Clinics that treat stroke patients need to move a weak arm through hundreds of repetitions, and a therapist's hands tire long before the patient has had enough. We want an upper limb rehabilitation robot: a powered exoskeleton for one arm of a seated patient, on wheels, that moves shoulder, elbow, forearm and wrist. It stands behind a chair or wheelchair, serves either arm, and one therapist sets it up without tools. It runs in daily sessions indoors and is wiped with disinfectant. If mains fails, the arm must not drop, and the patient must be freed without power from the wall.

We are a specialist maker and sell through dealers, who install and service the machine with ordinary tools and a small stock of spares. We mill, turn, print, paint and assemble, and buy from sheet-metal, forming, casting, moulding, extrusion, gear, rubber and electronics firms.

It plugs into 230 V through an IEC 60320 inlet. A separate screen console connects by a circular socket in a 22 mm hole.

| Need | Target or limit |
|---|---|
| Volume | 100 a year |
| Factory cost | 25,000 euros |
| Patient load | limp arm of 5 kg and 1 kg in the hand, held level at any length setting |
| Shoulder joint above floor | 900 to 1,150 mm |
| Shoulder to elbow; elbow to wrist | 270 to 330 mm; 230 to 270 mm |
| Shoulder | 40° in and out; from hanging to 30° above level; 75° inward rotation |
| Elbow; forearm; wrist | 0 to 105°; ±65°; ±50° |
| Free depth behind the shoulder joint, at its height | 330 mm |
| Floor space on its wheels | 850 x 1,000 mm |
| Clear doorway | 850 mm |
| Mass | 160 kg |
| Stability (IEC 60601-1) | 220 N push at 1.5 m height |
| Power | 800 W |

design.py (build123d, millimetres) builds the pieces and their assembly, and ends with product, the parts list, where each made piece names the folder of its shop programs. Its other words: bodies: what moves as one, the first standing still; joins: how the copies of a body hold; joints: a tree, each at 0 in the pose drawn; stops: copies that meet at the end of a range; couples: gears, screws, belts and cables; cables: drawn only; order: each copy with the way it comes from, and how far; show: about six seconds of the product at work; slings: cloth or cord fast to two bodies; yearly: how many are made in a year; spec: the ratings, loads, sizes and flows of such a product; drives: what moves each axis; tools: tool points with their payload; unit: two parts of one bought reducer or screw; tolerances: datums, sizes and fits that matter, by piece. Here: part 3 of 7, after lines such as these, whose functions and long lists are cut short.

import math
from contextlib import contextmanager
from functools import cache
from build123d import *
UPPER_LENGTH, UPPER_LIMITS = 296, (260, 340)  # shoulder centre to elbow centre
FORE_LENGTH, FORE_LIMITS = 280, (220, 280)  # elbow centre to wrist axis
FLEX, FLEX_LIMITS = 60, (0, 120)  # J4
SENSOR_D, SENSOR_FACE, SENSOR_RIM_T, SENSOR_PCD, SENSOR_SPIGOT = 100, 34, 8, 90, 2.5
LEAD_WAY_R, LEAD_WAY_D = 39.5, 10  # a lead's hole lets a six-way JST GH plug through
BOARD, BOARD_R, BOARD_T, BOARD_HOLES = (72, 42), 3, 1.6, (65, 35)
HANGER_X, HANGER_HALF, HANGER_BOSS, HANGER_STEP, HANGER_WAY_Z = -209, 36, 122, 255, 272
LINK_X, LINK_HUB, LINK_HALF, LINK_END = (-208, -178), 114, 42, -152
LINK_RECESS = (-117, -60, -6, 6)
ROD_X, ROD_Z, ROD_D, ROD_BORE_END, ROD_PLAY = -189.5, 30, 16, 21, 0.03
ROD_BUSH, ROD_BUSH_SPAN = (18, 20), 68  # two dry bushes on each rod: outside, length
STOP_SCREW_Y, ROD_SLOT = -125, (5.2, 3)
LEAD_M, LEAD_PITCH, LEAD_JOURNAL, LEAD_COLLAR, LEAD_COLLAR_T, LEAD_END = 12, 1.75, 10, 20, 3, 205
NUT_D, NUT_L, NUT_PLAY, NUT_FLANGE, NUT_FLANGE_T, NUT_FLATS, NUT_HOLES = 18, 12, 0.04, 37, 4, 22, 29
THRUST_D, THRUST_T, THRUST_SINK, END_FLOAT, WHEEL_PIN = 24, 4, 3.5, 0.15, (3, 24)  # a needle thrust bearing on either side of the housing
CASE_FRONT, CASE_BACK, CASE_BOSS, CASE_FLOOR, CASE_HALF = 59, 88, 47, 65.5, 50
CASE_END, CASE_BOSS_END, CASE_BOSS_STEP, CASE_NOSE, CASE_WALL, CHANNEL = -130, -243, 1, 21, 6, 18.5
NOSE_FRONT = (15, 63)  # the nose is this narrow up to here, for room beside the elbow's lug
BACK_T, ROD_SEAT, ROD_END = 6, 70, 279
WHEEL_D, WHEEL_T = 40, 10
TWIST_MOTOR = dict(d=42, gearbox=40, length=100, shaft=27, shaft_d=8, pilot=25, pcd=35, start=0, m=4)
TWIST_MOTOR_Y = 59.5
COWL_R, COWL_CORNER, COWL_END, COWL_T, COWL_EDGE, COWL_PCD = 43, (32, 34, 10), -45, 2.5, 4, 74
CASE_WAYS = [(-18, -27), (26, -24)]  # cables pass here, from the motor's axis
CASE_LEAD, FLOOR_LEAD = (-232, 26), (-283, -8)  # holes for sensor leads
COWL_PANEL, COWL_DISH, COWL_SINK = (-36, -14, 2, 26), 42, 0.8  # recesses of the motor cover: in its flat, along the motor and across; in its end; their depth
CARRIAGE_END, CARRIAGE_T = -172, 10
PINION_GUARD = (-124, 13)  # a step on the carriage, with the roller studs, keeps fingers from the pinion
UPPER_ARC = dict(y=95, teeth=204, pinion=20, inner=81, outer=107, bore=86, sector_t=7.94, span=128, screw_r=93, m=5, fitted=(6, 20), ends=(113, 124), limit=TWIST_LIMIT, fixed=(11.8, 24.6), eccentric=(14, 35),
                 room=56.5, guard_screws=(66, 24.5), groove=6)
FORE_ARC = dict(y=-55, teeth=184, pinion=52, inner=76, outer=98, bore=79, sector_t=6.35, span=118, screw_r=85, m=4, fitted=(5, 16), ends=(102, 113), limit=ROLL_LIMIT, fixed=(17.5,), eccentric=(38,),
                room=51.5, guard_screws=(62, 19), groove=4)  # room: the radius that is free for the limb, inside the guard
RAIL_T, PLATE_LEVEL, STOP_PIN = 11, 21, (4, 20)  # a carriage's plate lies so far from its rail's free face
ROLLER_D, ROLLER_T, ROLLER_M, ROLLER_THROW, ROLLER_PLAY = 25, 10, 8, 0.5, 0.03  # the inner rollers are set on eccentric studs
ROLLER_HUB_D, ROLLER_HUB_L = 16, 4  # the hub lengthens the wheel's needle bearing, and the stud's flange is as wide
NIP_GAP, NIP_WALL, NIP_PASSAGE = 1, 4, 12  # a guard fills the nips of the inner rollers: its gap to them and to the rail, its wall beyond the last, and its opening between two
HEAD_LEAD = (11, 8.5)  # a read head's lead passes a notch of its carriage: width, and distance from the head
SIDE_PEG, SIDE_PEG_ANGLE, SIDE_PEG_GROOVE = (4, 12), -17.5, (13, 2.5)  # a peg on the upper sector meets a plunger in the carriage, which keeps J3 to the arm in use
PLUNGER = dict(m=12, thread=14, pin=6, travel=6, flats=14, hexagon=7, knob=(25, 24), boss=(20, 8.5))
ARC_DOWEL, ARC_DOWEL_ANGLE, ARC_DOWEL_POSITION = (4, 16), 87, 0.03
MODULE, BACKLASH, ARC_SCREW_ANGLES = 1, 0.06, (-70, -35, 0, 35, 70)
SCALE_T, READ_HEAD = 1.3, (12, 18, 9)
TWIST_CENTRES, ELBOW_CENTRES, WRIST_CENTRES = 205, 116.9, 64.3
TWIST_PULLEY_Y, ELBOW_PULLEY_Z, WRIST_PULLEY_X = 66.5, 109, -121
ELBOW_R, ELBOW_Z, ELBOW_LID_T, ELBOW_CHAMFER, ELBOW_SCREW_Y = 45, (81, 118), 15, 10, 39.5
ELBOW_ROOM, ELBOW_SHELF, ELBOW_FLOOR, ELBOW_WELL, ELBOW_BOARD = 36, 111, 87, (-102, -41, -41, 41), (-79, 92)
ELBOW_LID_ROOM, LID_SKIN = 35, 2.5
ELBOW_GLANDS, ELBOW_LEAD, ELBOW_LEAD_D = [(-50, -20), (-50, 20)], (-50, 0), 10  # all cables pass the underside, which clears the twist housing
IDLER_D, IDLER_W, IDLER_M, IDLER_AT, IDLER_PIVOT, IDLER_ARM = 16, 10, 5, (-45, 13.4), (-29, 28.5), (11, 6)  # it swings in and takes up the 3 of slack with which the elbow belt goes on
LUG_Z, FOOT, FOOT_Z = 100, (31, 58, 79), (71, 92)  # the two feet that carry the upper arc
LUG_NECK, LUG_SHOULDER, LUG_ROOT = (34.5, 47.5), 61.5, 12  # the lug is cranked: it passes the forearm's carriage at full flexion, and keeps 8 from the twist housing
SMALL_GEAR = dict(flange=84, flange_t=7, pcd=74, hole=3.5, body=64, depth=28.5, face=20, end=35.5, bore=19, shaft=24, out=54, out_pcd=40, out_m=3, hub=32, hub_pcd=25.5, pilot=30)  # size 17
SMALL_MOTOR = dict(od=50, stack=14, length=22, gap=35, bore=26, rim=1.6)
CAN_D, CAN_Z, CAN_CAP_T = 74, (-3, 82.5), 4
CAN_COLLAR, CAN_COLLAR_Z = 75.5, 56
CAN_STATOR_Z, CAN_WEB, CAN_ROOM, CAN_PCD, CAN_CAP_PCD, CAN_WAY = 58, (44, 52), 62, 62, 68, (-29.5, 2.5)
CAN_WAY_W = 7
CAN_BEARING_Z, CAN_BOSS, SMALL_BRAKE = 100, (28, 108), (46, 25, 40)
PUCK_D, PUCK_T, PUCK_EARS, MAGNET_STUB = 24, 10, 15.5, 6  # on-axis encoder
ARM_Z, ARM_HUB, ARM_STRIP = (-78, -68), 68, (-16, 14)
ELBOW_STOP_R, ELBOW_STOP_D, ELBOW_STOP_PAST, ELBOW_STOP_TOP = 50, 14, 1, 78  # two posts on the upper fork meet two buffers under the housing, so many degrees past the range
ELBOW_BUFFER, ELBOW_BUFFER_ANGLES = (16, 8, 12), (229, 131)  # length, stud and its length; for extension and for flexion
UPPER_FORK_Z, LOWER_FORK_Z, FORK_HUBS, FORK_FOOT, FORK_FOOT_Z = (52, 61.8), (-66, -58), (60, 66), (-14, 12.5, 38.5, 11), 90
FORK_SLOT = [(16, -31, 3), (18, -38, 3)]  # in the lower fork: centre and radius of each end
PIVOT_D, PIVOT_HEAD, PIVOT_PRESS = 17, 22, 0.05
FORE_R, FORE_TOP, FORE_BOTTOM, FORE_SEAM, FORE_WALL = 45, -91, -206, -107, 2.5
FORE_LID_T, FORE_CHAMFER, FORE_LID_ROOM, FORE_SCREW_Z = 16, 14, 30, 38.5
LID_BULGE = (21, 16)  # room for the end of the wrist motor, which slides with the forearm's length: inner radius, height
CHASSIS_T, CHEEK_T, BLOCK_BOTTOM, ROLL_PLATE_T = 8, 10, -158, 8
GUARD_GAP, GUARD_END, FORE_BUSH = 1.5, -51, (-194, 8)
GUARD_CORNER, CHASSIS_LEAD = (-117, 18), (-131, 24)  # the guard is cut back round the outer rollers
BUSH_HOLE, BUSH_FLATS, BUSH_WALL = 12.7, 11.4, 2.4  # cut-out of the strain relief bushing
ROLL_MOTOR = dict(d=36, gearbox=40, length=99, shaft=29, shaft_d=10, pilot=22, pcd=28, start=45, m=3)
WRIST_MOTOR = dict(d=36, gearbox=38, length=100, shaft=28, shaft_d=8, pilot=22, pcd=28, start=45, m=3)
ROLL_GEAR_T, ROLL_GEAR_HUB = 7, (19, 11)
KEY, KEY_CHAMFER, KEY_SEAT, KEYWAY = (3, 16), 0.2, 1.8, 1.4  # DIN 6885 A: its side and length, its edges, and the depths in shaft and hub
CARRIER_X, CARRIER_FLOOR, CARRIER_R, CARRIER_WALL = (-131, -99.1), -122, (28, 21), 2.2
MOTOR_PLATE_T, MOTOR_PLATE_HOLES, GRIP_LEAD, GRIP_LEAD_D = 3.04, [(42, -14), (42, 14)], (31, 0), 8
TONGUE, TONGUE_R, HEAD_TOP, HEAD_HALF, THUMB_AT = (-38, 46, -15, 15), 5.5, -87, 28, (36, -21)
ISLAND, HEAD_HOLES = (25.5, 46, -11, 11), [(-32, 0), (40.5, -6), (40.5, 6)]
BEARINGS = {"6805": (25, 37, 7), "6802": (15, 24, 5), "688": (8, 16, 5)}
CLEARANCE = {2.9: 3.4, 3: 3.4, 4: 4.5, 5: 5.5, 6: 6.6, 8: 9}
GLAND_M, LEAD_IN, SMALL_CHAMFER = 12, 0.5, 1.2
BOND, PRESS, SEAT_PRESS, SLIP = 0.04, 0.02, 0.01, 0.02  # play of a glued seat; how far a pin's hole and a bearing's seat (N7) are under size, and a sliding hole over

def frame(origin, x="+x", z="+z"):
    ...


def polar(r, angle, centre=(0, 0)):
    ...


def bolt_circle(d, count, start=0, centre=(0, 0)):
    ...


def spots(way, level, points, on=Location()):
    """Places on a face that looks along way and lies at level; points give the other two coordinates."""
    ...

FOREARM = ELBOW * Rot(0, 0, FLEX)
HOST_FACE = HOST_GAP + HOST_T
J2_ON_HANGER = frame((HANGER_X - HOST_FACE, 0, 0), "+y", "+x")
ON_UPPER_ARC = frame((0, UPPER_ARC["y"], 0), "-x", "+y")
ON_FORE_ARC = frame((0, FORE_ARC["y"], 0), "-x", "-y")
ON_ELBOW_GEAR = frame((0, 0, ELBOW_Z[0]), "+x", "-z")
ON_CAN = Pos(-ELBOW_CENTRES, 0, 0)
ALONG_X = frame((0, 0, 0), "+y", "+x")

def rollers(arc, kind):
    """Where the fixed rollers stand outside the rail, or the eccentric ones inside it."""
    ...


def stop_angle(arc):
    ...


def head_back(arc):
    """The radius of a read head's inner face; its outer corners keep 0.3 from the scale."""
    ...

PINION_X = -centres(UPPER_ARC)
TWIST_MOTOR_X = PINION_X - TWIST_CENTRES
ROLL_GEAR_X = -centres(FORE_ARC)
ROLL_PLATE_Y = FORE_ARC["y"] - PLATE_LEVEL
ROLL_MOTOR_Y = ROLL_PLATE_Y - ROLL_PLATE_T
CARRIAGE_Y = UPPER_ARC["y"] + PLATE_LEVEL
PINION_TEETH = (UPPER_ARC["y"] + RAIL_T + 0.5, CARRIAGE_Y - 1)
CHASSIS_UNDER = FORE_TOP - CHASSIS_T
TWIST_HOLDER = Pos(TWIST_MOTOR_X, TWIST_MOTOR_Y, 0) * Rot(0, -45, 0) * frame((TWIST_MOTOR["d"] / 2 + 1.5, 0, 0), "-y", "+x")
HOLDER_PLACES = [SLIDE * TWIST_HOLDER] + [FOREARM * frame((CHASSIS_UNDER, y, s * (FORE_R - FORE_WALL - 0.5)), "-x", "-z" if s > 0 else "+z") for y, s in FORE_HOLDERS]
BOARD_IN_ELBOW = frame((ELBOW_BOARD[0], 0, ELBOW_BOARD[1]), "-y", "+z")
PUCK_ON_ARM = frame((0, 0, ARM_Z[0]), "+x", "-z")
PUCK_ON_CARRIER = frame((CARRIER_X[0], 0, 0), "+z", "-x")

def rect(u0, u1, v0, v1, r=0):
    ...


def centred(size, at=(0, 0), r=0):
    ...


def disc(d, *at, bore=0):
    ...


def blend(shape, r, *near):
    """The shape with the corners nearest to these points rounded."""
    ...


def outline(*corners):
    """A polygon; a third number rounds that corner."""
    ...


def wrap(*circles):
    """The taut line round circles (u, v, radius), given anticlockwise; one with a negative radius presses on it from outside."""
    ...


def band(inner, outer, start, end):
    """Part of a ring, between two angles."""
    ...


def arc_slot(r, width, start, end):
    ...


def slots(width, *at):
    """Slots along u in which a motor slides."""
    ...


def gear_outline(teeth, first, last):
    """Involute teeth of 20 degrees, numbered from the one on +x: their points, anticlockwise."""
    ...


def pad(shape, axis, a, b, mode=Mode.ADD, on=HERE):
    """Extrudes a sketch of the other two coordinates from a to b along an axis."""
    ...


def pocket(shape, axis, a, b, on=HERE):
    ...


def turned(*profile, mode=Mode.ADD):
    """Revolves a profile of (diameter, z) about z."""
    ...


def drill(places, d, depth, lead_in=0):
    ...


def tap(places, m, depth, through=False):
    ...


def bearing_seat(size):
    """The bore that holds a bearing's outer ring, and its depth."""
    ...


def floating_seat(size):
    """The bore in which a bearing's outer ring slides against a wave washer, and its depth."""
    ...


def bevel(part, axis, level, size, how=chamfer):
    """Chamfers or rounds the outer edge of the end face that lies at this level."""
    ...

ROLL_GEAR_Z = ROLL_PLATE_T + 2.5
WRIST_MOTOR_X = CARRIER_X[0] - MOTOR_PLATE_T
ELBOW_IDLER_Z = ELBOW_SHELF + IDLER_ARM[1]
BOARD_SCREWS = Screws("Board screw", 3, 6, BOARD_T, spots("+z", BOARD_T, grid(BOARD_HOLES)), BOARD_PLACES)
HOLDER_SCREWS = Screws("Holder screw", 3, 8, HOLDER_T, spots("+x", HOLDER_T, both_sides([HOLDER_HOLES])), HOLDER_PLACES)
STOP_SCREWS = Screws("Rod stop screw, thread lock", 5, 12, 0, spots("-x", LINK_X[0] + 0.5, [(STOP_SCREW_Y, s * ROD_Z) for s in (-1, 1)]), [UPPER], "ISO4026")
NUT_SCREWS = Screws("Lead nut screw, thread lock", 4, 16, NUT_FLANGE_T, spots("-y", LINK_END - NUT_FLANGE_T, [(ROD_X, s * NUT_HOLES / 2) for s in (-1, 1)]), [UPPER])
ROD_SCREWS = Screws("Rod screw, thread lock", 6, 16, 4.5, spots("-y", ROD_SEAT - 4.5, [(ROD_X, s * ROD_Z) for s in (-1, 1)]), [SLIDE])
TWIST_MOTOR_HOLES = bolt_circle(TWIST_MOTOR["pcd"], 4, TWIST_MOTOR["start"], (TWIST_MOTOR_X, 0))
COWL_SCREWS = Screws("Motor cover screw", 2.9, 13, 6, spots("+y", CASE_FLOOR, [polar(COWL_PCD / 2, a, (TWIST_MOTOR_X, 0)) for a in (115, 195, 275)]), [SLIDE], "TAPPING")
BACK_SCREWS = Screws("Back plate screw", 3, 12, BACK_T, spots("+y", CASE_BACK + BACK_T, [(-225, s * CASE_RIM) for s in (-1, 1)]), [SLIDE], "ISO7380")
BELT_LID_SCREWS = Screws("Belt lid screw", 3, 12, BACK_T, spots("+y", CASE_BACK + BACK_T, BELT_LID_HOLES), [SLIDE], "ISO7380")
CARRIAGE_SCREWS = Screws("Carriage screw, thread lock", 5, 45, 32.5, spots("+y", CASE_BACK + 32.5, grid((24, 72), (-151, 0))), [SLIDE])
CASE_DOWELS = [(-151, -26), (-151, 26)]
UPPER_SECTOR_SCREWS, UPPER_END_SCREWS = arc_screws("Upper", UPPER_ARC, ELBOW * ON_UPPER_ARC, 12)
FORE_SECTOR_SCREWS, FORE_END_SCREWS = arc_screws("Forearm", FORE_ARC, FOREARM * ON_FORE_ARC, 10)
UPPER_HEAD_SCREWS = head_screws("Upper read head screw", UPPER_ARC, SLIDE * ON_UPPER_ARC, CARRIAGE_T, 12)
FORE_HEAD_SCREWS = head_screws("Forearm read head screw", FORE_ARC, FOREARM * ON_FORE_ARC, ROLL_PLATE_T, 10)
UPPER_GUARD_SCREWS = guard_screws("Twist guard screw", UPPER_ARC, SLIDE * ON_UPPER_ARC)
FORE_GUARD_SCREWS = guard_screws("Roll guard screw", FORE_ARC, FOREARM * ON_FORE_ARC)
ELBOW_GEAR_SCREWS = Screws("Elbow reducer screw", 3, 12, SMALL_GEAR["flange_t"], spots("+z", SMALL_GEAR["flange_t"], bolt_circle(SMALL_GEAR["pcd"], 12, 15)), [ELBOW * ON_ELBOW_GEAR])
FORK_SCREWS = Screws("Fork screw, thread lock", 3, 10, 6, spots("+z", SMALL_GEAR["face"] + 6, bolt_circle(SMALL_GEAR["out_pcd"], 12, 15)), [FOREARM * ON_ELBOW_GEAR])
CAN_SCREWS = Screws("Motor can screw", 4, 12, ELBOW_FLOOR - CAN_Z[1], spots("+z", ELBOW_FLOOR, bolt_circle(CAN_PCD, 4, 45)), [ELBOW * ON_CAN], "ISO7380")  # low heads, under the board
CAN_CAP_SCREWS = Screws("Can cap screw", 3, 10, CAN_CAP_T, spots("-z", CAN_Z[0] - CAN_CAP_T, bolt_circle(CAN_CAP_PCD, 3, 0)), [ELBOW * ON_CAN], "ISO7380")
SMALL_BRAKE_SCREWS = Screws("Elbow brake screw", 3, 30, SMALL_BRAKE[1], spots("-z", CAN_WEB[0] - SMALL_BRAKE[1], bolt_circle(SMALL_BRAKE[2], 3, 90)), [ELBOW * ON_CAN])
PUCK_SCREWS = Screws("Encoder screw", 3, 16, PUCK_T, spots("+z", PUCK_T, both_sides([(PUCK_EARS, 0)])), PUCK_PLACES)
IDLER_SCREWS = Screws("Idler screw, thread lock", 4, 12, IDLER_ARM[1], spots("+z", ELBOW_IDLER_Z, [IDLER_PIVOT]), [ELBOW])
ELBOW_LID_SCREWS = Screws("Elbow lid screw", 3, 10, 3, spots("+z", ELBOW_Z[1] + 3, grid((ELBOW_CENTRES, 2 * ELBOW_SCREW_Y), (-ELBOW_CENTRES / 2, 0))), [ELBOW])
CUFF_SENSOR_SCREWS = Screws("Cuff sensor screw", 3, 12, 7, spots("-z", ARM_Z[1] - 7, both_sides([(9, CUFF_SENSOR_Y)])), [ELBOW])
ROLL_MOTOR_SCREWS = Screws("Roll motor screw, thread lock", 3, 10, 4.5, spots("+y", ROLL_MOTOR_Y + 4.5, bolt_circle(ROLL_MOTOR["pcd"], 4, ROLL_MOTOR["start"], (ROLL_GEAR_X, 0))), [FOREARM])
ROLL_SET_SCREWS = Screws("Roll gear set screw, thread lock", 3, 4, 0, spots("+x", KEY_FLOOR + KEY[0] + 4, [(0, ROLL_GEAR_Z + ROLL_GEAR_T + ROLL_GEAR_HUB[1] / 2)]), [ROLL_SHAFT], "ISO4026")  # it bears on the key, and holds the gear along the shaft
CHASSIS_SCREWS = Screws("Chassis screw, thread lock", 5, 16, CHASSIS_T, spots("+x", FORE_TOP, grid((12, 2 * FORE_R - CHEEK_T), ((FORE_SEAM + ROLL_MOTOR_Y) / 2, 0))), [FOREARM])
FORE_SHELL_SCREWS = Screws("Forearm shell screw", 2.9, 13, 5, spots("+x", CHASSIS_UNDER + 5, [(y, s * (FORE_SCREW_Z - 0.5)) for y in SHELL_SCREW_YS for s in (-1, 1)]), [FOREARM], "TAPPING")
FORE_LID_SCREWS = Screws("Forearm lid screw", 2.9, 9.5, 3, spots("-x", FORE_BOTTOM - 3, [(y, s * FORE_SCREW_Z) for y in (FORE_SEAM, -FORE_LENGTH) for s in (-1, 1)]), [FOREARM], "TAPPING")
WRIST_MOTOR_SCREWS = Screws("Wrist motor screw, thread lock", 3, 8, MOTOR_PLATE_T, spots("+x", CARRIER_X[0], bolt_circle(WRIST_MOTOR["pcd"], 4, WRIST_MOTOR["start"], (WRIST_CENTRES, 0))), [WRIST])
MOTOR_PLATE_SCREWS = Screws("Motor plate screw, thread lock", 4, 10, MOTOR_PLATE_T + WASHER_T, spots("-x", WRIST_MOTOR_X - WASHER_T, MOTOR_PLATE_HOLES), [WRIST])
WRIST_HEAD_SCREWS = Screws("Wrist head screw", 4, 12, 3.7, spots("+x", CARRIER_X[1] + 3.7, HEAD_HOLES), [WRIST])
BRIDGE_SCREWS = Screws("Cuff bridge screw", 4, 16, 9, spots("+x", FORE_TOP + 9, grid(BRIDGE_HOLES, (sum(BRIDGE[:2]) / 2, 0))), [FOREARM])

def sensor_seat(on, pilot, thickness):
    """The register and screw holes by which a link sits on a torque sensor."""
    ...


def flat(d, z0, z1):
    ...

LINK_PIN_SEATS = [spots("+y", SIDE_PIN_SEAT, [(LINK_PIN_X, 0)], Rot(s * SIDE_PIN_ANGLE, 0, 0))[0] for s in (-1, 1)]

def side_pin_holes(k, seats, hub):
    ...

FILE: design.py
@cache
def make_upper_link():
    waist = -math.sqrt((LINK_HUB / 2) ** 2 - LINK_HALF ** 2)
    face = HANGER_X - HOST_FACE + SENSOR_FACE
    plan = blend(disc(LINK_HUB) + rect(LINK_END, 0, -LINK_HALF, LINK_HALF), 10, (waist, -LINK_HALF), (waist, LINK_HALF))
    with BuildPart() as link:
        pad(blend(plan, 3, (LINK_END, -LINK_HALF), (LINK_END, LINK_HALF)), "x", *LINK_X)
        pocket(rect(*LINK_RECESS, 5), "x", LINK_X[0], LINK_X[0] + 3)
        sensor_seat(J2_ON_HANGER, face - LINK_X[0], LINK_X[1] - face)
        drill(spots("-y", LINK_END, [(ROD_X, s * ROD_Z) for s in (-1, 1)]), ROD_BUSH[0], ROD_BUSH_SPAN + ROD_BUSH[1], LEAD_IN)
        drill(spots("-y", LINK_END, [(ROD_X, s * ROD_Z) for s in (-1, 1)]), ROD_D + 0.5, ROD_BORE_END - LINK_END)
        drill(spots("-y", LINK_END, [(ROD_X, 0)]), NUT_D, NUT_L + 1, LEAD_IN)
        drill(spots("-y", LINK_END, [(ROD_X, 0)]), LEAD_M + 1, LEAD_END - UPPER_LIMITS[0] + 1 - LINK_END)
        STOP_SCREWS.thread(through=ROD_X - LINK_X[0], on=Pos(-0.5, 0, 0))
        NUT_SCREWS.thread()
        side_pin_holes(1, LINK_PIN_SEATS, LINK_HUB)
    return link.part


# ================================================================ Upper arm: length slide and J3
ROD_SLOT_Z = [STOP_SCREW_Y + length for length in UPPER_LIMITS]


@cache
def make_guide_rod():  # hard chromed; z runs toward the shoulder
    d = ROD_D - ROD_PLAY
    with BuildPart() as rod:
        turned((0, ROD_SEAT), (d - 1, ROD_SEAT), (d, ROD_SEAT + LEAD_IN), (d, ROD_END - 1), (d - 2, ROD_END), (0, ROD_END))
        tap(spots("-z", ROD_SEAT, [(0, 0)]), ROD_SCREWS.m, ROD_SCREWS.depth())
        pocket(wrap(*((0, z, ROD_SLOT[0] / 2) for z in ROD_SLOT_Z)), "x", ROD_D / 2 - ROD_SLOT[1], ROD_D)  # the stop screw runs in here
    return rod.part


THRUST_FLOORS = (CASE_FRONT + THRUST_SINK, CASE_BACK + BACK_T - THRUST_SINK)
WHEEL_Y, LEAD_SHOULDER = THRUST_FLOORS[0] - THRUST_T - END_FLOAT - WHEEL_T, THRUST_FLOORS[1] + THRUST_T
LEAD_START, LEAD_THREAD = WHEEL_Y + 0.5, LEAD_SHOULDER + LEAD_COLLAR_T + 4


@cache
def make_lead_screw():  # its thread and both thrust bearings run in lithium grease
    journal, collar_end = LEAD_JOURNAL - 0.05, LEAD_SHOULDER + LEAD_COLLAR_T
    with BuildPart() as screw:
        turned((0, LEAD_START), (journal - 1, LEAD_START), (journal, LEAD_START + LEAD_IN), (journal, LEAD_SHOULDER), (LEAD_COLLAR, LEAD_SHOULDER), (LEAD_COLLAR, collar_end),
               (LEAD_M, collar_end), (LEAD_M, LEAD_END - 1.2), (LEAD_M - 2.4, LEAD_END), (0, LEAD_END))
        drill(spots("+x", LEAD_JOURNAL / 2, [(0, WHEEL_Y + WHEEL_T / 2)]), WHEEL_PIN[0], LEAD_JOURNAL)  # a cross pin keeps the hand wheel on, which bears the arm's weight
    return screw.part


@cache
def make_lead_nut():
    d = NUT_D - NUT_PLAY
    with BuildPart() as nut:
        turned((LEAD_M, -NUT_FLANGE_T), (NUT_FLANGE, -NUT_FLANGE_T), (NUT_FLANGE, 0), (d, 0), (d, NUT_L - LEAD_IN), (NUT_D - 1, NUT_L), (LEAD_M, NUT_L))
        pad(centred((NUT_FLATS, 2 * NUT_FLANGE)), "z", -NUT_FLANGE_T, NUT_L, Mode.INTERSECT)
        drill(spots("+z", 0, [(0, s * NUT_HOLES / 2) for s in (-1, 1)]), CLEARANCE[NUT_SCREWS.m], NUT_FLANGE_T)
    return nut.part


@cache
def make_hand_wheel():
    with BuildPart() as wheel:
        pad(blend(disc(WHEEL_D) - disc(14, *bolt_circle(WHEEL_D + 8, 6)), 2, *[polar(WHEEL_D / 2, a + s * 15) for a in range(0, 360, 60) for s in (-1, 1)]), "z", 0, WHEEL_T)
        bevel(wheel, "z", 0, SMALL_CHAMFER)
        drill(spots("+z", WHEEL_T, [(0, 0)]), LEAD_JOURNAL, WHEEL_T, LEAD_IN)
        drill(spots("+x", WHEEL_D / 2, [(0, WHEEL_T / 2)]), WHEEL_PIN[0], WHEEL_D)
    return wheel.part


def case_plan(end, nose=CASE_NOSE):
    plan = disc(2 * CASE_HALF, (TWIST_MOTOR_X, 0)) + rect(TWIST_MOTOR_X, end, -CASE_HALF, CASE_HALF)
    if not nose:
        return plan
    plan = blend(plan, 6, (end, -CASE_HALF), (end, CASE_HALF)) + wrap((end - nose, 0, nose), (PINION_X, 0, nose))
    return blend(plan, 8.5, (end, -nose), (end, nose))


def cowl_plan(grow):
    return wrap((TWIST_MOTOR_X, 0, COWL_R + grow), (TWIST_MOTOR_X + COWL_CORNER[0], COWL_CORNER[1], COWL_CORNER[2] + grow))


CASE_WAY_AT = [(TWIST_MOTOR_X + x, z) for x, z in CASE_WAYS]


def twist_motor_slots():
    return slots(TWIST_MOTOR["pilot"] + 0.1, (TWIST_MOTOR_X, 0)) + slots(CLEARANCE[TWIST_MOTOR["m"]], *TWIST_MOTOR_HOLES)


@cache
def make_twist_housing():
    half, (seat, width) = CASE_HALF - CASE_WALL, bearing_seat("688")
    bay_end = ROD_X - 15
    bay = blend(disc(2 * half, (TWIST_MOTOR_X, 0)) + rect(TWIST_MOTOR_X, bay_end, -half, half), 8.5, (bay_end, -half), (bay_end, half))
    with BuildPart() as housing:
        pad(case_plan(CASE_END), "y", NOSE_FRONT[1], CASE_BACK)
        pad(case_plan(CASE_END, NOSE_FRONT[0]), "y", CASE_FRONT, NOSE_FRONT[1])
        pad(case_plan(CASE_BOSS_END, nose=0) & rect(TWIST_MOTOR_X - 2 * CASE_HALF, 0, CASE_BOSS_STEP - CASE_HALF, CASE_HALF - CASE_BOSS_STEP), "y", CASE_BOSS, CASE_FRONT)
        pocket(cowl_plan(0.3), "y", CASE_BOSS, TWIST_MOTOR_Y)
        pocket(bay + wrap((TWIST_MOTOR_X, 0, CHANNEL), (PINION_X, 0, CHANNEL)) - disc(16, (ROD_X, 0)), "y", CASE_FLOOR, CASE_BACK)
        pocket(twist_motor_slots(), "y", TWIST_MOTOR_Y, CASE_FLOOR)
        drill(spots("+y", CASE_FLOOR, [(PINION_X, 0)]), seat, width, LEAD_IN)
        drill(spots("+y", CASE_FLOOR, [(PINION_X, 0)]), round(seat) - 3, CASE_FLOOR - CASE_FRONT)
        drill(spots("+y", CASE_BACK, [(ROD_X, s * ROD_Z) for s in (-1, 1)]), ROD_D, CASE_BACK - ROD_SEAT, LEAD_IN)
        drill(spots("+y", CASE_BACK, [(ROD_X, 0)]), LEAD_JOURNAL, CASE_BACK - CASE_FRONT, LEAD_IN)
        drill(spots("-y", CASE_FRONT, [(ROD_X, 0)]), THRUST_D + 1, THRUST_SINK)
        drill(spots("+y", CASE_BACK, CASE_DOWELS), 6 - PRESS, 9, LEAD_IN)
        drill(spots("+y", CASE_FLOOR, CASE_WAY_AT), 10, CASE_FLOOR - TWIST_MOTOR_Y)
        drill(spots("+y", CASE_FLOOR, [FLOOR_LEAD]), LEAD_WAY_D, CASE_FLOOR - TWIST_MOTOR_Y)
        ROD_SCREWS.clear(sink=ROD_SEAT - ROD_SCREWS.grip - CASE_FRONT)
        COWL_SCREWS.clear()
        BACK_SCREWS.thread()
        BELT_LID_SCREWS.thread()
        CARRIAGE_SCREWS.thread()
        HOLDER_SCREWS.thread(through=CASE_FLOOR - TWIST_MOTOR_Y, on=TWIST_HOLDER)
    return housing.part


@cache
def make_back_plate():
    back, (seat, width) = CASE_BACK + BACK_T, bearing_seat("688")
    with BuildPart() as plate:
        pad(case_plan(CASE_END) & rect(CASE_BOSS_END, 0, -CASE_HALF, CASE_HALF), "y", CASE_BACK, back)
        drill(spots("-y", CASE_BACK, [(PINION_X, 0)]), seat, width, LEAD_IN)
        drill(spots("-y", CASE_BACK, [(PINION_X, 0)]), round(seat) - 3, BACK_T)
        drill(spots("-y", CASE_BACK, [(ROD_X, s * ROD_Z) for s in (-1, 1)]), ROD_D + 0.5, BACK_T)
        drill(spots("-y", CASE_BACK, [(ROD_X, 0)]), LEAD_JOURNAL + 0.5, BACK_T)
        drill(spots("+y", back, [(ROD_X, 0)]), THRUST_D + 1, THRUST_SINK)
        drill(spots("-y", CASE_BACK, CASE_DOWELS), 6 + SLIP, BACK_T, LEAD_IN)
        drill(spots("+y", back, [CASE_LEAD]), LEAD_WAY_D, BACK_T)
        BACK_SCREWS.clear()
        CARRIAGE_SCREWS.clear()
    return plate.part


@cache
def make_belt_lid():  # with it off, keys reach the screws of the motor and of its cover
    with BuildPart() as lid:
        pad(case_plan(CASE_BOSS_END - 0.3, nose=0), "y", CASE_BACK, CASE_BACK + BACK_T)
        tap(spots("+y", CASE_BACK + BACK_T, CASE_WAY_AT), GLAND_M, BACK_T, through=True)
        BELT_LID_SCREWS.clear()
    return lid.part


def carriage_plan(arc, end, half):
    """A carriage's plate in its arc's frame: it takes the rollers and leaves the arm's room free."""
    outer, inner, r = rollers(arc, "fixed")[-1].position, rollers(arc, "eccentric")[-1].position, ROLLER_D / 2
    wide = max(half, round(outer.Y + ROLLER_M + 1.5))
    plan = outline((end, -half), (end, half), (outer.X - r, wide), (inner.X - r, inner.Y + ROLLER_M), (inner.X - r, -inner.Y - ROLLER_M), (outer.X - r, -wide))
    return plan - disc(2 * round(inner.length - r))


UNDER_PLATE = frame((0, 0, PLATE_LEVEL), "+x", "-z")


def carriage_features(arc, plate_t, head, guard, on):
    """Threads for the fixed studs, holes for the eccentric ones, grooves for the two stop pins, and the holes of read head and guard."""
    reach = stop_angle(arc) - arc["limit"] - 1
    tap([on * at * UNDER_PLATE for at in rollers(arc, "fixed")], ROLLER_M, plate_t + 2)  # on the roll carriage they run out in the cheeks
    drill([on * at * Pos(0, ROLLER_THROW, 0) * UNDER_PLATE for at in rollers(arc, "eccentric")], ROLLER_M + SLIP, plate_t)
    for s in (-1, 1):
        pocket(arc_slot(arc["screw_r"], 7, s * reach + s * math.degrees((3.5 - STOP_PIN[0] / 2) / arc["screw_r"]), s * 50), "z", PLATE_LEVEL, PLATE_LEVEL + arc["groove"], on)
    pocket(wrap((0, 0, HEAD_LEAD[0] / 2), (round(head_back(arc) - HEAD_LEAD[1]), 0, HEAD_LEAD[0] / 2)), "z", PLATE_LEVEL, PLATE_LEVEL + plate_t, on)
    head.clear(sink=3, on=on)
    guard.clear(sink=plate_t - guard.grip, on=on)


def nip_guard(arc, plate_t, screws):
    """A smooth block inside the rail, with a close pocket for each inner roller and a skirt over the carriage's edge."""
    room, rail_r, at = arc["room"], arc["inner"] - NIP_GAP, [p.position for p in rollers(arc, "eccentric")]
    skirt, top, well = round(at[0].length - ROLLER_D / 2) - 0.3, PLATE_LEVEL + plate_t, ROLLER_D + 2 * NIP_GAP
    stud_hole, head_half, head_floor = ROLLER_HUB_D + 2 * NIP_GAP, READ_HEAD[1] / 2 + 0.5, PLATE_LEVEL - READ_HEAD[2] - 0.5
    half = round(arc["eccentric"][-1] + math.degrees(math.asin((well / 2 + NIP_WALL) / at[0].length)))
    section = outline((room, NIP_GAP, 1.5), (rail_r + 3, NIP_GAP), (rail_r + 3, 2), (rail_r, RAIL_T / 2 - 0.5), (rail_r, PLATE_LEVEL), (skirt, PLATE_LEVEL), (skirt, top), (room, top, 1.5))
    with BuildPart() as guard:
        revolve(Rot(0, 0, -half) * (Plane.XZ * section.face()), Axis.Z, 2 * half)
        pocket(disc(well, *[(p.X, p.Y) for p in at]), "z", 0, RAIL_T + 0.5)
        for a, b in zip(at, at[2:]):  # neighbouring pockets run into each other, with blunt edges
            pocket(wrap((a.X, a.Y, NIP_PASSAGE / 2), (b.X, b.Y, NIP_PASSAGE / 2)), "z", 0, RAIL_T + 0.5)
        for place in rollers(arc, "eccentric"):  # the hole for hub and stud is open toward the rail
            pocket(place * wrap((0, 0, stud_hole / 2), (stud_hole, 0, stud_hole / 2)), "z", 0, PLATE_LEVEL)
        pocket(rect(skirt, arc["inner"], -head_half, head_half), "z", head_floor, PLATE_LEVEL)
        if abs(at[0].Y) - stud_hole / 2 < head_half + NIP_WALL:  # the holes of two studs close beside the read head open into its pocket at their full width
            pocket(rect(at[0].X - stud_hole / 2, arc["inner"], at[0].Y, -at[0].Y), "z", head_floor, PLATE_LEVEL)
        screws.thread()
    return guard.part


@cache
def make_twist_guard():
    return nip_guard(UPPER_ARC, CARRIAGE_T, UPPER_GUARD_SCREWS)


SIDE_PEG_AT, PLUNGER_BOSS_TOP = polar(UPPER_ARC["screw_r"], SIDE_PEG_ANGLE), PLATE_LEVEL + CARRIAGE_T + PLUNGER["boss"][1]


@cache
def make_twist_carriage():
    back = CASE_BACK + BACK_T
    with BuildPart() as carriage:
        pad(carriage_plan(UPPER_ARC, -CARRIAGE_END, CASE_HALF), "z", PLATE_LEVEL, PLATE_LEVEL + CARRIAGE_T, on=ON_UPPER_ARC)
        pad(rect(CARRIAGE_END, CASE_END, -CASE_HALF, CASE_HALF), "y", back, CARRIAGE_Y)
        guard = rect(CASE_END, PINION_GUARD[0], -CASE_HALF, CASE_HALF) - rect(CASE_END, PINION_X, -PINION_GUARD[1], PINION_GUARD[1], 5)
        pad(guard, "y", PINION_TEETH[0], CARRIAGE_Y)
        pocket(centred((26, 32), ((CARRIAGE_END + CASE_END) / 2, 0), 6), "y", back, CARRIAGE_Y + 4)
        pad(disc(PLUNGER["boss"][0], SIDE_PEG_AT), "z", PLATE_LEVEL, PLUNGER_BOSS_TOP, on=ON_UPPER_ARC)
        pocket(arc_slot(UPPER_ARC["screw_r"], SIDE_PEG_GROOVE[0], -50, 50), "z", PLATE_LEVEL, PLATE_LEVEL + SIDE_PEG_GROOVE[1], ON_UPPER_ARC)  # the side peg runs in here
        tap(spots("+z", PLUNGER_BOSS_TOP, [SIDE_PEG_AT], ON_UPPER_ARC), PLUNGER["m"], PLUNGER_BOSS_TOP - PLATE_LEVEL, through=True)
        carriage_features(UPPER_ARC, CARRIAGE_T, UPPER_HEAD_SCREWS, UPPER_GUARD_SCREWS, ON_UPPER_ARC)
        CARRIAGE_SCREWS.clear(sink=CARRIAGE_Y + CARRIAGE_T - CASE_BACK - CARRIAGE_SCREWS.grip)
        drill(spots("-y", back, CASE_DOWELS), 6 + SLIP, CARRIAGE_Y + CARRIAGE_T - back, LEAD_IN)
    return carriage.part


def rail_profile(arc):
    """A rail's section as (diameter, z): a vee of 90 degrees on either edge."""
    t, tip = RAIL_T, 0.5
    inner, outer = 2 * arc["inner"], 2 * arc["outer"]
    return [(inner + t, 0), (outer - t, 0), (outer - 2 * tip, t / 2 - tip), (outer - 2 * tip, t / 2 + tip), (outer - t, t), (inner + t, t), (inner + 2 * tip, t / 2 + tip), (inner + 2 * tip, t / 2 - tip)]


def stop_places(arc, level):
    return spots("+z", level, [polar(arc["screw_r"], s * stop_angle(arc)) for s in (-1, 1)])


def dowel_places(arc, level):
    return spots("+z", level, [polar(arc["screw_r"], s * ARC_DOWEL_ANGLE) for s in (-1, 1)])


def rail(arc, sector_screws, end_screws):
    with BuildPart() as ring:
        turned(*rail_profile(arc))
        pocket(band(arc["inner"] - 5, arc["outer"] + 5, arc["span"], 360 - arc["span"]), "z", 0, RAIL_T)
        sector_screws.thread(through=RAIL_T)
        drill([p * Pos(0, 0, RAIL_T - screws.grip) for screws in end_screws for p in screws.places], arc["fitted"][0] + SLIP, RAIL_T, LEAD_IN)
        drill(dowel_places(arc, RAIL_T), ARC_DOWEL[0] + SLIP, RAIL_T, LEAD_IN)
        drill(stop_places(arc, RAIL_T), CLEARANCE[STOP_PIN[0]], RAIL_T)  # the stop pins sit in the sector alone
    return ring.part


def sector(arc, sector_screws, end_screws, pegs=()):
    low, high = RAIL_T, RAIL_T + arc["sector_t"]
    last = math.ceil(arc["span"] * arc["teeth"] / 360) + 1
    with BuildPart() as gear:
        pad(outline((0, 0), *gear_outline(arc["teeth"], -last, last)) & band(arc["bore"], arc["outer"] + 5, -arc["span"], arc["span"]), "z", low, high)
        for screws in (sector_screws, *end_screws):
            screws.clear(sink=high - screws.places[0].position.Z)
        drill(stop_places(arc, high) + dowel_places(arc, high) + spots("+z", high, pegs), STOP_PIN[0] - PRESS, arc["sector_t"], 0.3)
    return gear.part


@cache
def make_upper_rail():
    return rail(UPPER_ARC, UPPER_SECTOR_SCREWS, UPPER_END_SCREWS)


@cache
def make_upper_sector():
    return sector(UPPER_ARC, UPPER_SECTOR_SCREWS, UPPER_END_SCREWS, [SIDE_PEG_AT])


def pinion_profile():
    journal, tip = BEARINGS["688"][0], MODULE * (UPPER_ARC["pinion"] + 2)
    start, shoulder = CASE_FLOOR - BEARINGS["688"][2], CASE_BACK + BEARINGS["688"][2]
    return [(0, start), (journal - 1, start), (journal, start + LEAD_IN), (journal, shoulder), (10, shoulder), (10, PINION_TEETH[0]), (tip, PINION_TEETH[0]), (tip, PINION_TEETH[1]), (0, PINION_TEETH[1])]


@cache
def make_twist_pinion():
    with BuildPart() as pinion:
        turned(*pinion_profile()[:6], (0, PINION_TEETH[0]))
        pad(outline(*gear_outline(UPPER_ARC["pinion"], 0, UPPER_ARC["pinion"] - 1)), "z", *PINION_TEETH)
        flat(8, TWIST_PULLEY_Y, TWIST_PULLEY_Y + 8)
    return pinion.part


@cache
def make_motor_cover():
    bosses = [p.position for p in COWL_SCREWS.places]
    tilt = math.degrees(math.atan2(COWL_CORNER[1], COWL_CORNER[0]) + math.acos((COWL_R - COWL_CORNER[2]) / math.hypot(*COWL_CORNER[:2])))
    with BuildPart() as cover:
        pad(cowl_plan(0), "y", COWL_END, TWIST_MOTOR_Y)
        bevel(cover, "y", COWL_END, COWL_EDGE, fillet)
        pocket(cowl_plan(-COWL_T), "y", COWL_END + COWL_T, TWIST_MOTOR_Y)
        pad(disc(9, *[(p.X, p.Z) for p in bosses]), "y", TWIST_MOTOR_Y - 14, TWIST_MOTOR_Y)
        COWL_SCREWS.thread()
        pocket(rect(COWL_PANEL[2], COWL_PANEL[3], *COWL_PANEL[:2], 1), "z", COWL_R - COWL_SINK, COWL_R + 1, on=Pos(TWIST_MOTOR_X, 0, 0) * Rot(0, 90 - tilt, 0))
        drill(spots("-y", COWL_END, [(TWIST_MOTOR_X, 0)]), COWL_DISH, COWL_SINK)
    return cover.part


# ================================================================ Elbow
ELBOW_BUFFER_SEATS = spots("-z", ELBOW_Z[0], [polar(ELBOW_STOP_R, angle) for angle in ELBOW_BUFFER_ANGLES])
ELBOW_STOP_LAG = 2 * math.degrees(math.asin(ELBOW_STOP_D / 2 / ELBOW_STOP_R)) + ELBOW_STOP_PAST
ELBOW_STOP_POSTS = [polar(ELBOW_STOP_R, angle - limit + s * ELBOW_STOP_LAG) for angle, limit, s in zip(ELBOW_BUFFER_ANGLES, FLEX_LIMITS, (1, -1))]


def elbow_plan(r):
    return wrap((0, 0, r), (-ELBOW_CENTRES, 0, r))

@cache
def make_elbow_housing():
    low, high = ELBOW_Z
    rail_y, (seat, width) = UPPER_ARC["y"], floating_seat("688")
    lug = outline((0, 0), (LUG_NECK[0], 0), (*LUG_NECK, 8.5), (FOOT[1], LUG_SHOULDER), (FOOT[1], rail_y), (FOOT[0], rail_y), (FOOT[0], LUG_SHOULDER, 8.5), (0, LUG_SHOULDER - FOOT[0]))
    well = rect(*ELBOW_WELL, 6)
    deep = blend(elbow_plan(ELBOW_ROOM) & rect(-200, ELBOW_WELL[1], -50, 50), 6, (ELBOW_WELL[1], -50), (ELBOW_WELL[1], 50))
    ledge_ends = ELBOW_WELL[0] - 2, ELBOW_WELL[1] - 14
    ledges = [rect(*ledge_ends, s * (BOARD_HOLES[0] / 2 - 3.5), s * 50) for s in (-1, 1)]
    boss = disc(CAN_BOSS[0], (-ELBOW_CENTRES, 0))
    with BuildPart() as housing:
        pad(elbow_plan(ELBOW_R), "z", low, high)
        pad(blend(disc(2 * ELBOW_R) + lug, 8.5, (LUG_ROOT, ELBOW_R), (LUG_NECK[0], ELBOW_R - 16)), "z", LUG_Z, high)
        pad(rect(*FOOT, rail_y), "z", FOOT_Z[0], LUG_Z)
        pocket(elbow_plan(ELBOW_ROOM), "z", ELBOW_SHELF, high)
        pocket(deep + well, "z", CAN_BOSS[1], high)
        pocket(deep + well - boss, "z", ELBOW_BOARD[1], CAN_BOSS[1])
        pocket(blend(deep - boss - ledges, 3.5, *[(x, s * ELBOW_ROOM) for x in ledge_ends for s in (-1, 1)]), "z", ELBOW_FLOOR, ELBOW_BOARD[1])
        pocket(centred((28, 2 * ELBOW_WELL[3] - 4), (ELBOW_BOARD[0], 0), 3.5), "z", ELBOW_BOARD[1] - 2.5, ELBOW_BOARD[1])  # clears the board's solder joints
        drill(spots("-z", low, [(0, 0)]), SMALL_GEAR["body"], ELBOW_SHELF - low, LEAD_IN)
        drill(spots("-z", low, [(-ELBOW_CENTRES, 0)]), CAN_COLLAR + 0.04, CAN_Z[1] - low, LEAD_IN)
        drill(spots("-z", CAN_Z[1], [(-ELBOW_CENTRES, 0)]), seat, CAN_BEARING_Z + width - CAN_Z[1], LEAD_IN)
        drill(spots("+z", CAN_BOSS[1], [(-ELBOW_CENTRES, 0)]), round(seat) - 3, CAN_BOSS[1] - CAN_BEARING_Z)
        drill(spots("+z", ELBOW_FLOOR, [(-ELBOW_CENTRES - 25, 0)]), 16, ELBOW_FLOOR - low)
        tap(spots("-z", low, ELBOW_GLANDS), GLAND_M, ELBOW_FLOOR - low, through=True)
        drill(spots("-z", low, [ELBOW_LEAD]), ELBOW_LEAD_D, ELBOW_FLOOR - low)
        tap(ELBOW_BUFFER_SEATS, ELBOW_BUFFER[1], ELBOW_BUFFER[2] + 2)
        IDLER_SCREWS.thread()
        ELBOW_GEAR_SCREWS.thread(on=ON_ELBOW_GEAR)
        CAN_SCREWS.clear(on=ON_CAN)
        ELBOW_LID_SCREWS.thread()
        BOARD_SCREWS.thread(on=BOARD_IN_ELBOW)
        UPPER_END_SCREWS[0].thread(through=rail_y - FOOT[2], on=ON_UPPER_ARC)
    return housing.part


@cache
def make_idler_arm():
    with BuildPart() as arm:
        pad(wrap((*IDLER_PIVOT, IDLER_ARM[0] / 2), (*IDLER_AT, IDLER_ARM[0] / 2)), "z", ELBOW_SHELF, ELBOW_IDLER_Z)
        tap(spots("+z", ELBOW_IDLER_Z, [IDLER_AT]), IDLER_M, IDLER_ARM[1], through=True)
        IDLER_SCREWS.clear()
    return arm.part


@cache
def make_elbow_lid():
    low, top = ELBOW_Z[1], ELBOW_Z[1] + ELBOW_LID_T
    with BuildPart() as lid:
        pad(elbow_plan(ELBOW_R), "z", low, top)
        bevel(lid, "z", top, ELBOW_CHAMFER)
        pocket(elbow_plan(ELBOW_LID_ROOM), "z", low, top - LID_SKIN)
        ELBOW_LID_SCREWS.clear(sink=ELBOW_LID_T)
    return lid.part


@cache
def make_motor_can():
    (low, high), (seat, width) = CAN_Z, bearing_seat("688")
    stator, coils = SMALL_MOTOR["od"] + BOND, SMALL_MOTOR["od"] - 2.5
    with BuildPart() as can:
        turned((CAN_ROOM, low), (CAN_D, low), (CAN_D, CAN_COLLAR_Z), (CAN_COLLAR, CAN_COLLAR_Z), (CAN_COLLAR, high - LEAD_IN), (CAN_COLLAR - 2 * LEAD_IN, high),
               (stator + 2 * LEAD_IN, high), (stator, high - LEAD_IN), (stator, CAN_STATOR_Z), (coils, CAN_STATOR_Z),
               (coils, CAN_WEB[1]), (seat + 2 * LEAD_IN, CAN_WEB[1]), (seat, CAN_WEB[1] - LEAD_IN), (seat, CAN_WEB[1] - width), (round(seat) - 3, CAN_WEB[1] - width), (round(seat) - 3, CAN_WEB[0]), (CAN_ROOM, CAN_WEB[0]))
        pocket(wrap(*((CAN_WAY[0], s * CAN_WAY[1], CAN_WAY_W / 2) for s in (-1, 1))), "z", CAN_WEB[0] - 0.5, high)  # for the brake's and the encoder's leads, with their plugs
        CAN_SCREWS.thread()
        CAN_CAP_SCREWS.thread()
        SMALL_BRAKE_SCREWS.thread(through=CAN_WEB[1] - CAN_WEB[0])
    return can.part


@cache
def make_can_cap():
    low, high = CAN_Z[0] - CAN_CAP_T, CAN_Z[0]
    with BuildPart() as cap:
        turned((0, low), (CAN_D, low), (CAN_D, high), (CAN_ROOM - 0.1, high), (CAN_ROOM - 0.1, high + 0.4), (CAN_ROOM - 0.9, high + 0.8), (0, high + 0.8))
        CAN_CAP_SCREWS.clear()
    return cap.part


STUB_END = 3.5  # how far a shaft reaches into an on-axis encoder


@cache
def make_elbow_motor_shaft():
    journal, hub = BEARINGS["688"][0], SMALL_MOTOR["bore"] - BOND
    start, end = CAN_WEB[0] - SMALL_BRAKE[1] - STUB_END, ELBOW_PULLEY_Z + 19
    hub_end = CAN_STATOR_Z + SMALL_MOTOR["stack"]
    with BuildPart() as shaft:
        turned((0, start), (MAGNET_STUB - 1, start), (MAGNET_STUB, start + LEAD_IN), (MAGNET_STUB, CAN_WEB[0] + 1), (journal - 1, CAN_WEB[0] + 1), (journal, CAN_WEB[0] + 1.5), (journal, CAN_WEB[1]), (10, CAN_WEB[1]),
               (10, CAN_STATOR_Z - 3), (hub + 2.5, CAN_STATOR_Z - 3), (hub + 2.5, CAN_STATOR_Z), (hub, CAN_STATOR_Z), (hub, hub_end - LEAD_IN), (hub - 1, hub_end), (10, hub_end), (10, CAN_BEARING_Z),
               (journal, CAN_BEARING_Z), (journal, end - LEAD_IN), (journal - 1, end), (0, end))
        flat(journal, ELBOW_PULLEY_Z, ELBOW_PULLEY_Z + 8)
        flat(MAGNET_STUB, start - 1, CAN_WEB[0] - 1)  # drives the brake's hub
    return shaft.part


@cache
def make_lower_arm():
    (low, high), rail_y, (seat, width) = ARM_Z, UPPER_ARC["y"], bearing_seat("6802")
    plan = disc(ARM_HUB) + rect(*ARM_STRIP, 0, rail_y) + rect(ARM_STRIP[0], FOOT[1], FOOT[2], rail_y)
    with BuildPart() as arm:
        pad(blend(plan, 5, (ARM_STRIP[0], 30), (ARM_STRIP[1], 31), (ARM_STRIP[1], FOOT[2])), "z", low, high)
        pad(rect(*FOOT, rail_y), "z", -FOOT_Z[1], low)
        drill(spots("+z", high, [(0, 0)]), seat, width, LEAD_IN)
        drill(spots("+z", high, [(0, 0)]), round(seat) - 4, high - low)
        PUCK_SCREWS.thread(through=high - low, on=PUCK_ON_ARM)
        CUFF_SENSOR_SCREWS.clear(sink=3)
        UPPER_END_SCREWS[1].thread(through=rail_y - FOOT[2], on=ON_UPPER_ARC)
    return arm.part


def fork_plate(hub, levels, foot_z, *ears):
    """A plate from the hub to its foot on the forearm's rail; it widens to take in the ears, circles on its outer and its inner edge."""
    left, foot_left, right, t = FORK_FOOT
    y = FORE_ARC["y"]
    plan = wrap((0, 0, hub / 2), *ears[:1], (left, y, 0), (right, y, 0), (right, y + t, 0))
    for ear in ears[1:]:
        plan = blend(plan + wrap((0, 0, hub / 2), ear), 8.5, (hub / 2, -hub / 3))
    pad(plan, "z", *levels)
    pad(rect(foot_left, right, y, y + t), "z", levels[foot_z > 0], foot_z)


@cache
def make_upper_fork():
    face = ELBOW_Z[0] - SMALL_GEAR["face"]
    with BuildPart() as fork:
        fork_plate(FORK_HUBS[0], UPPER_FORK_Z, FORK_FOOT_Z, *[(*at, ELBOW_STOP_D / 2) for at in ELBOW_STOP_POSTS])
        pad(disc(ELBOW_STOP_D, *ELBOW_STOP_POSTS), "z", UPPER_FORK_Z[1], ELBOW_STOP_TOP)
        drill(spots("+z", UPPER_FORK_Z[1], [(0, 0)]), SMALL_GEAR["out"] + 0.04, UPPER_FORK_Z[1] - face)
        drill(spots("+z", face, [(0, 0)]), SMALL_GEAR["shaft"] + 2, 3)
        FORK_SCREWS.clear(sink=face - FORK_SCREWS.grip - UPPER_FORK_Z[0], on=ON_ELBOW_GEAR)
        FORE_END_SCREWS[1].thread(through=FORK_FOOT[3], on=ON_FORE_ARC)
    return fork.part


@cache
def make_lower_fork():
    low, high = LOWER_FORK_Z
    with BuildPart() as fork:
        fork_plate(FORK_HUBS[1], LOWER_FORK_Z, -FORK_FOOT_Z)
        pocket(wrap(*FORK_SLOT), "z", low, high)
        drill(spots("+z", high, [(0, 0)]), PIVOT_HEAD + 0.5, 2)
        drill(spots("+z", high - 2, [(0, 0)]), PIVOT_D, high - low - 2, LEAD_IN)
        FORE_END_SCREWS[0].thread(through=FORK_FOOT[3], on=ON_FORE_ARC)
    return fork.part


@cache
def make_elbow_pivot():
    top, (journal, _, width), end = LOWER_FORK_Z[1], BEARINGS["6802"], ARM_Z[0] - STUB_END
    with BuildPart() as pin:
        turned((0, top), (PIVOT_HEAD, top), (PIVOT_HEAD, top - 2), (PIVOT_D + PIVOT_PRESS, top - 2), (PIVOT_D + PIVOT_PRESS, ARM_Z[1] + LEAD_IN), (PIVOT_D - 1, ARM_Z[1]), (journal, ARM_Z[1]),
               (journal, ARM_Z[1] - width - LEAD_IN), (journal - 1, ARM_Z[1] - width - 1), (MAGNET_STUB, ARM_Z[1] - width - 1), (MAGNET_STUB, end + LEAD_IN), (MAGNET_STUB - 1, end), (0, end))
    return pin.part


# ================================================================ Forearm, wrist and grip
@cache
def make_forearm_rail():
    return rail(FORE_ARC, FORE_SECTOR_SCREWS, FORE_END_SCREWS)


@cache
def make_forearm_sector():
    return sector(FORE_ARC, FORE_SECTOR_SCREWS, FORE_END_SCREWS)


def roll_gear_profile():
    tip, teeth_end = MODULE * (FORE_ARC["pinion"] + 2), ROLL_GEAR_Z + ROLL_GEAR_T
    hub, end, bore = ROLL_GEAR_HUB[0], teeth_end + ROLL_GEAR_HUB[1], ROLL_MOTOR["shaft_d"]
    return [(bore, ROLL_GEAR_Z), (tip, ROLL_GEAR_Z), (tip, teeth_end), (hub, teeth_end), (hub, end - LEAD_IN), (hub - 1, end), (bore, end)]


def roll_gear_holes():
    """Four holes that let a key reach the motor's screws, the keyway, and the set screw's thread."""
    drill(spots("+z", ROLL_GEAR_Z + ROLL_GEAR_T, bolt_circle(ROLL_MOTOR["pcd"], 4, ROLL_MOTOR["start"])), 8, ROLL_GEAR_T)
    tap(spots("+x", ROLL_GEAR_HUB[0] / 2, [(0, ROLL_GEAR_Z + ROLL_GEAR_T + ROLL_GEAR_HUB[1] / 2)]), ROLL_SET_SCREWS.m, ROLL_GEAR_HUB[0] / 2, through=True)
    pocket(rect(0, ROLL_MOTOR["shaft_d"] / 2 + KEYWAY, -KEY[0] / 2, KEY[0] / 2), "z", ROLL_GEAR_Z, ROLL_GEAR_Z + ROLL_GEAR_T + ROLL_GEAR_HUB[1])


@cache
def make_roll_gear():
    with BuildPart() as gear:
        turned(*roll_gear_profile())
        pocket(disc(MODULE * FORE_ARC["pinion"] + 6) - outline(*gear_outline(FORE_ARC["pinion"], 0, FORE_ARC["pinion"] - 1)), "z", ROLL_GEAR_Z, ROLL_GEAR_Z + ROLL_GEAR_T)
        roll_gear_holes()
    return gear.part


@cache
def make_roll_carriage():
    with BuildPart() as carriage:
        pad(carriage_plan(FORE_ARC, -BLOCK_BOTTOM, FORE_R), "z", PLATE_LEVEL, PLATE_LEVEL + ROLL_PLATE_T, on=ON_FORE_ARC)
        for s in (-1, 1):
            pad(rect(BLOCK_BOTTOM, CHASSIS_UNDER, s * (FORE_R - CHEEK_T), s * FORE_R), "y", FORE_SEAM, ROLL_MOTOR_Y)
            pocket(rect(BLOCK_BOTTOM - 10, CHASSIS_UNDER - 16, s * (FORE_R - CHEEK_T - 10), s * (FORE_R - 4), 6), "y", FORE_SEAM, ROLL_MOTOR_Y)
        drill(spots("-y", ROLL_MOTOR_Y, [(ROLL_GEAR_X, 0)]), ROLL_MOTOR["pilot"], 2.5, LEAD_IN)
        drill(spots("-y", ROLL_MOTOR_Y, [(ROLL_GEAR_X, 0)]), 14, ROLL_PLATE_T)
        carriage_features(FORE_ARC, ROLL_PLATE_T, FORE_HEAD_SCREWS, FORE_GUARD_SCREWS, ON_FORE_ARC)
        ROLL_MOTOR_SCREWS.clear(sink=ROLL_PLATE_T - ROLL_MOTOR_SCREWS.grip)
        CHASSIS_SCREWS.thread()
    return carriage.part


@cache
def make_roll_guard():
    return nip_guard(FORE_ARC, ROLL_PLATE_T, FORE_GUARD_SCREWS)


def forearm_plan(r):
    return wrap((FORE_SEAM, 0, r), (-FORE_LENGTH, 0, r))


@cache
def make_forearm_chassis():
    travel, play = FORE_LIMITS[1] - FORE_LIMITS[0], 0.04
    inside = forearm_plan(FORE_R - FORE_WALL - 0.3) & rect(-2 * FORE_LENGTH, FORE_SEAM, -FORE_R, FORE_R)
    with BuildPart() as chassis:
        pad(inside + rect(FORE_SEAM, ROLL_MOTOR_Y, -FORE_R, FORE_R), "x", CHASSIS_UNDER, FORE_TOP)
        pocket(rect(TONGUE[0] - FORE_LENGTH - play, TONGUE[1] - FORE_LENGTH + travel + play, TONGUE[2] - play, TONGUE[3] + play, TONGUE_R), "x", CHASSIS_UNDER, FORE_TOP)
        CHASSIS_SCREWS.clear()
        FORE_SHELL_SCREWS.clear(sink=CHASSIS_T - FORE_SHELL_SCREWS.grip)
        BRIDGE_SCREWS.thread(through=CHASSIS_T)
        drill(spots("+x", FORE_TOP, [CHASSIS_LEAD]), LEAD_WAY_D, CHASSIS_T)  # for the sensors' leads
        for place in HOLDER_PLACES[1:]:
            HOLDER_SCREWS.thread(through=CHASSIS_T, on=FOREARM.inverse() * place)
    return chassis.part


@cache
def make_forearm_shell():
    gap = 0.3
    roof = BLOCK_BOTTOM - gap
    screws_at = lambda screws: [(p.position.Y, p.position.Z) for p in screws.places]
    with BuildPart() as shell:
        pad(forearm_plan(FORE_R), "x", FORE_BOTTOM, FORE_TOP)
        pad(disc(BUSH_HOLE + 6, FORE_BUSH), "y", FORE_SEAM + 24, FORE_SEAM + FORE_R)
        pocket(forearm_plan(FORE_R - FORE_WALL), "x", FORE_BOTTOM, FORE_TOP)
        pocket(rect(FORE_SEAM - gap, 0, -2 * FORE_R, 2 * FORE_R), "x", roof, FORE_TOP)  # the carriage stands here
        pad(rect(FORE_SEAM - gap, GUARD_END, -FORE_R, FORE_R) - rect(FORE_SEAM - 1, ROLL_MOTOR_Y, 20 - FORE_R, FORE_R - 20), "x", roof - FORE_WALL, roof)
        guard = rect(ROLL_PLATE_Y + gap, GUARD_END, -FORE_R, FORE_R) - rect(ROLL_PLATE_Y, GUARD_END - FORE_WALL, FORE_WALL - FORE_R, FORE_R - FORE_WALL)
        pad(guard, "x", roof, FORE_TOP + 5)  # covers the roll gear up to the rail
        pocket(disc(2 * (FORE_ARC["outer"] + GUARD_GAP)), "y", ROLL_PLATE_Y, GUARD_END)
        for s in (-1, 1):
            pocket(rect(GUARD_CORNER[0], 0, s * GUARD_CORNER[1], s * 2 * FORE_R, 10), "y", ROLL_PLATE_Y, GUARD_END)
        pad(disc(10, *screws_at(FORE_SHELL_SCREWS)), "x", CHASSIS_UNDER - 14, CHASSIS_UNDER)
        pad(disc(9, *screws_at(FORE_LID_SCREWS)), "x", FORE_BOTTOM, FORE_BOTTOM + 12)
        pocket(disc(BUSH_HOLE, FORE_BUSH) & centred((BUSH_FLATS, BUSH_HOLE), FORE_BUSH), "y", FORE_SEAM + 24, FORE_SEAM + FORE_R)
        drill(spots("+y", FORE_SEAM + FORE_R - BUSH_WALL, [FORE_BUSH]), BUSH_HOLE + 2, 10)
        FORE_SHELL_SCREWS.thread()
        FORE_LID_SCREWS.thread()
    return shell.part


@cache
def make_forearm_lid():
    face, (room, height) = FORE_BOTTOM - FORE_LID_T, LID_BULGE
    bulge = lambda r: wrap(*((WRIST_CENTRES - length, 0, r) for length in FORE_LIMITS))
    with BuildPart() as lid:
        pad(forearm_plan(FORE_R), "x", face, FORE_BOTTOM)
        bevel(lid, "x", face, FORE_CHAMFER)
        pad(bulge(room + LID_SKIN), "x", face - height, face)
        bevel(lid, "x", face - height, SMALL_CHAMFER)
        pocket(forearm_plan(FORE_LID_ROOM), "x", face + LID_SKIN, FORE_BOTTOM)
        pocket(bulge(room), "x", face - height + LID_SKIN, FORE_BOTTOM)
        FORE_LID_SCREWS.clear(sink=FORE_LID_T)
    return lid.part


@cache
def make_wrist_carrier():
    (low, high), (seat, width) = CARRIER_X, bearing_seat("6802")
    tub = lambda inset: wrap((0, 0, CARRIER_R[0] - inset), (WRIST_CENTRES, 0, CARRIER_R[1] - inset))
    with BuildPart() as carrier:
        pad(wrap((WRIST_CENTRES, 0, CARRIER_R[1]), (0, 0, CARRIER_R[0])) + wrap((0, 0, CARRIER_R[0]), (TONGUE[0] + 7, 0, 7)), "x", low, high)
        pocket(tub(CARRIER_WALL) - rect(*ISLAND, 4), "x", CARRIER_FLOOR, high)
        drill(spots("+x", CARRIER_FLOOR, [(0, 0)]), seat, width, LEAD_IN)
        drill(spots("+x", CARRIER_FLOOR, [(0, 0)]), round(seat) - 4, CARRIER_FLOOR - low)
        drill(spots("-x", low, [(WRIST_CENTRES, 0)]), 2 * (CARRIER_R[1] - CARRIER_WALL) - 1, CARRIER_FLOOR - low)  # the motor's pulley comes in through here
        drill(spots("+x", high, [GRIP_LEAD]), GRIP_LEAD_D, high - low)
        MOTOR_PLATE_SCREWS.thread(through=CARRIER_FLOOR - low)
        WRIST_HEAD_SCREWS.thread()
        PUCK_SCREWS.thread(through=CARRIER_FLOOR - low, on=PUCK_ON_CARRIER)
    return carrier.part


ON_MOTOR_PLATE = Pos(WRIST_MOTOR_X, 0, 0) * ALONG_X


@cache
def make_wrist_motor_plate():  # built lying down
    with BuildPart() as plate:
        pad(wrap((WRIST_CENTRES, 0, CARRIER_R[1]), *[(*at, 7) for at in MOTOR_PLATE_HOLES[::-1]]), "z", 0, MOTOR_PLATE_T)
        pocket(disc(WRIST_MOTOR["pilot"] + 0.2, (WRIST_CENTRES, 0)) + slots(CLEARANCE[MOTOR_PLATE_SCREWS.m], *MOTOR_PLATE_HOLES), "z", 0, MOTOR_PLATE_T)
        WRIST_MOTOR_SCREWS.clear(on=ON_MOTOR_PLATE.inverse())
    return plate.part


THUMB_BOSS = 5
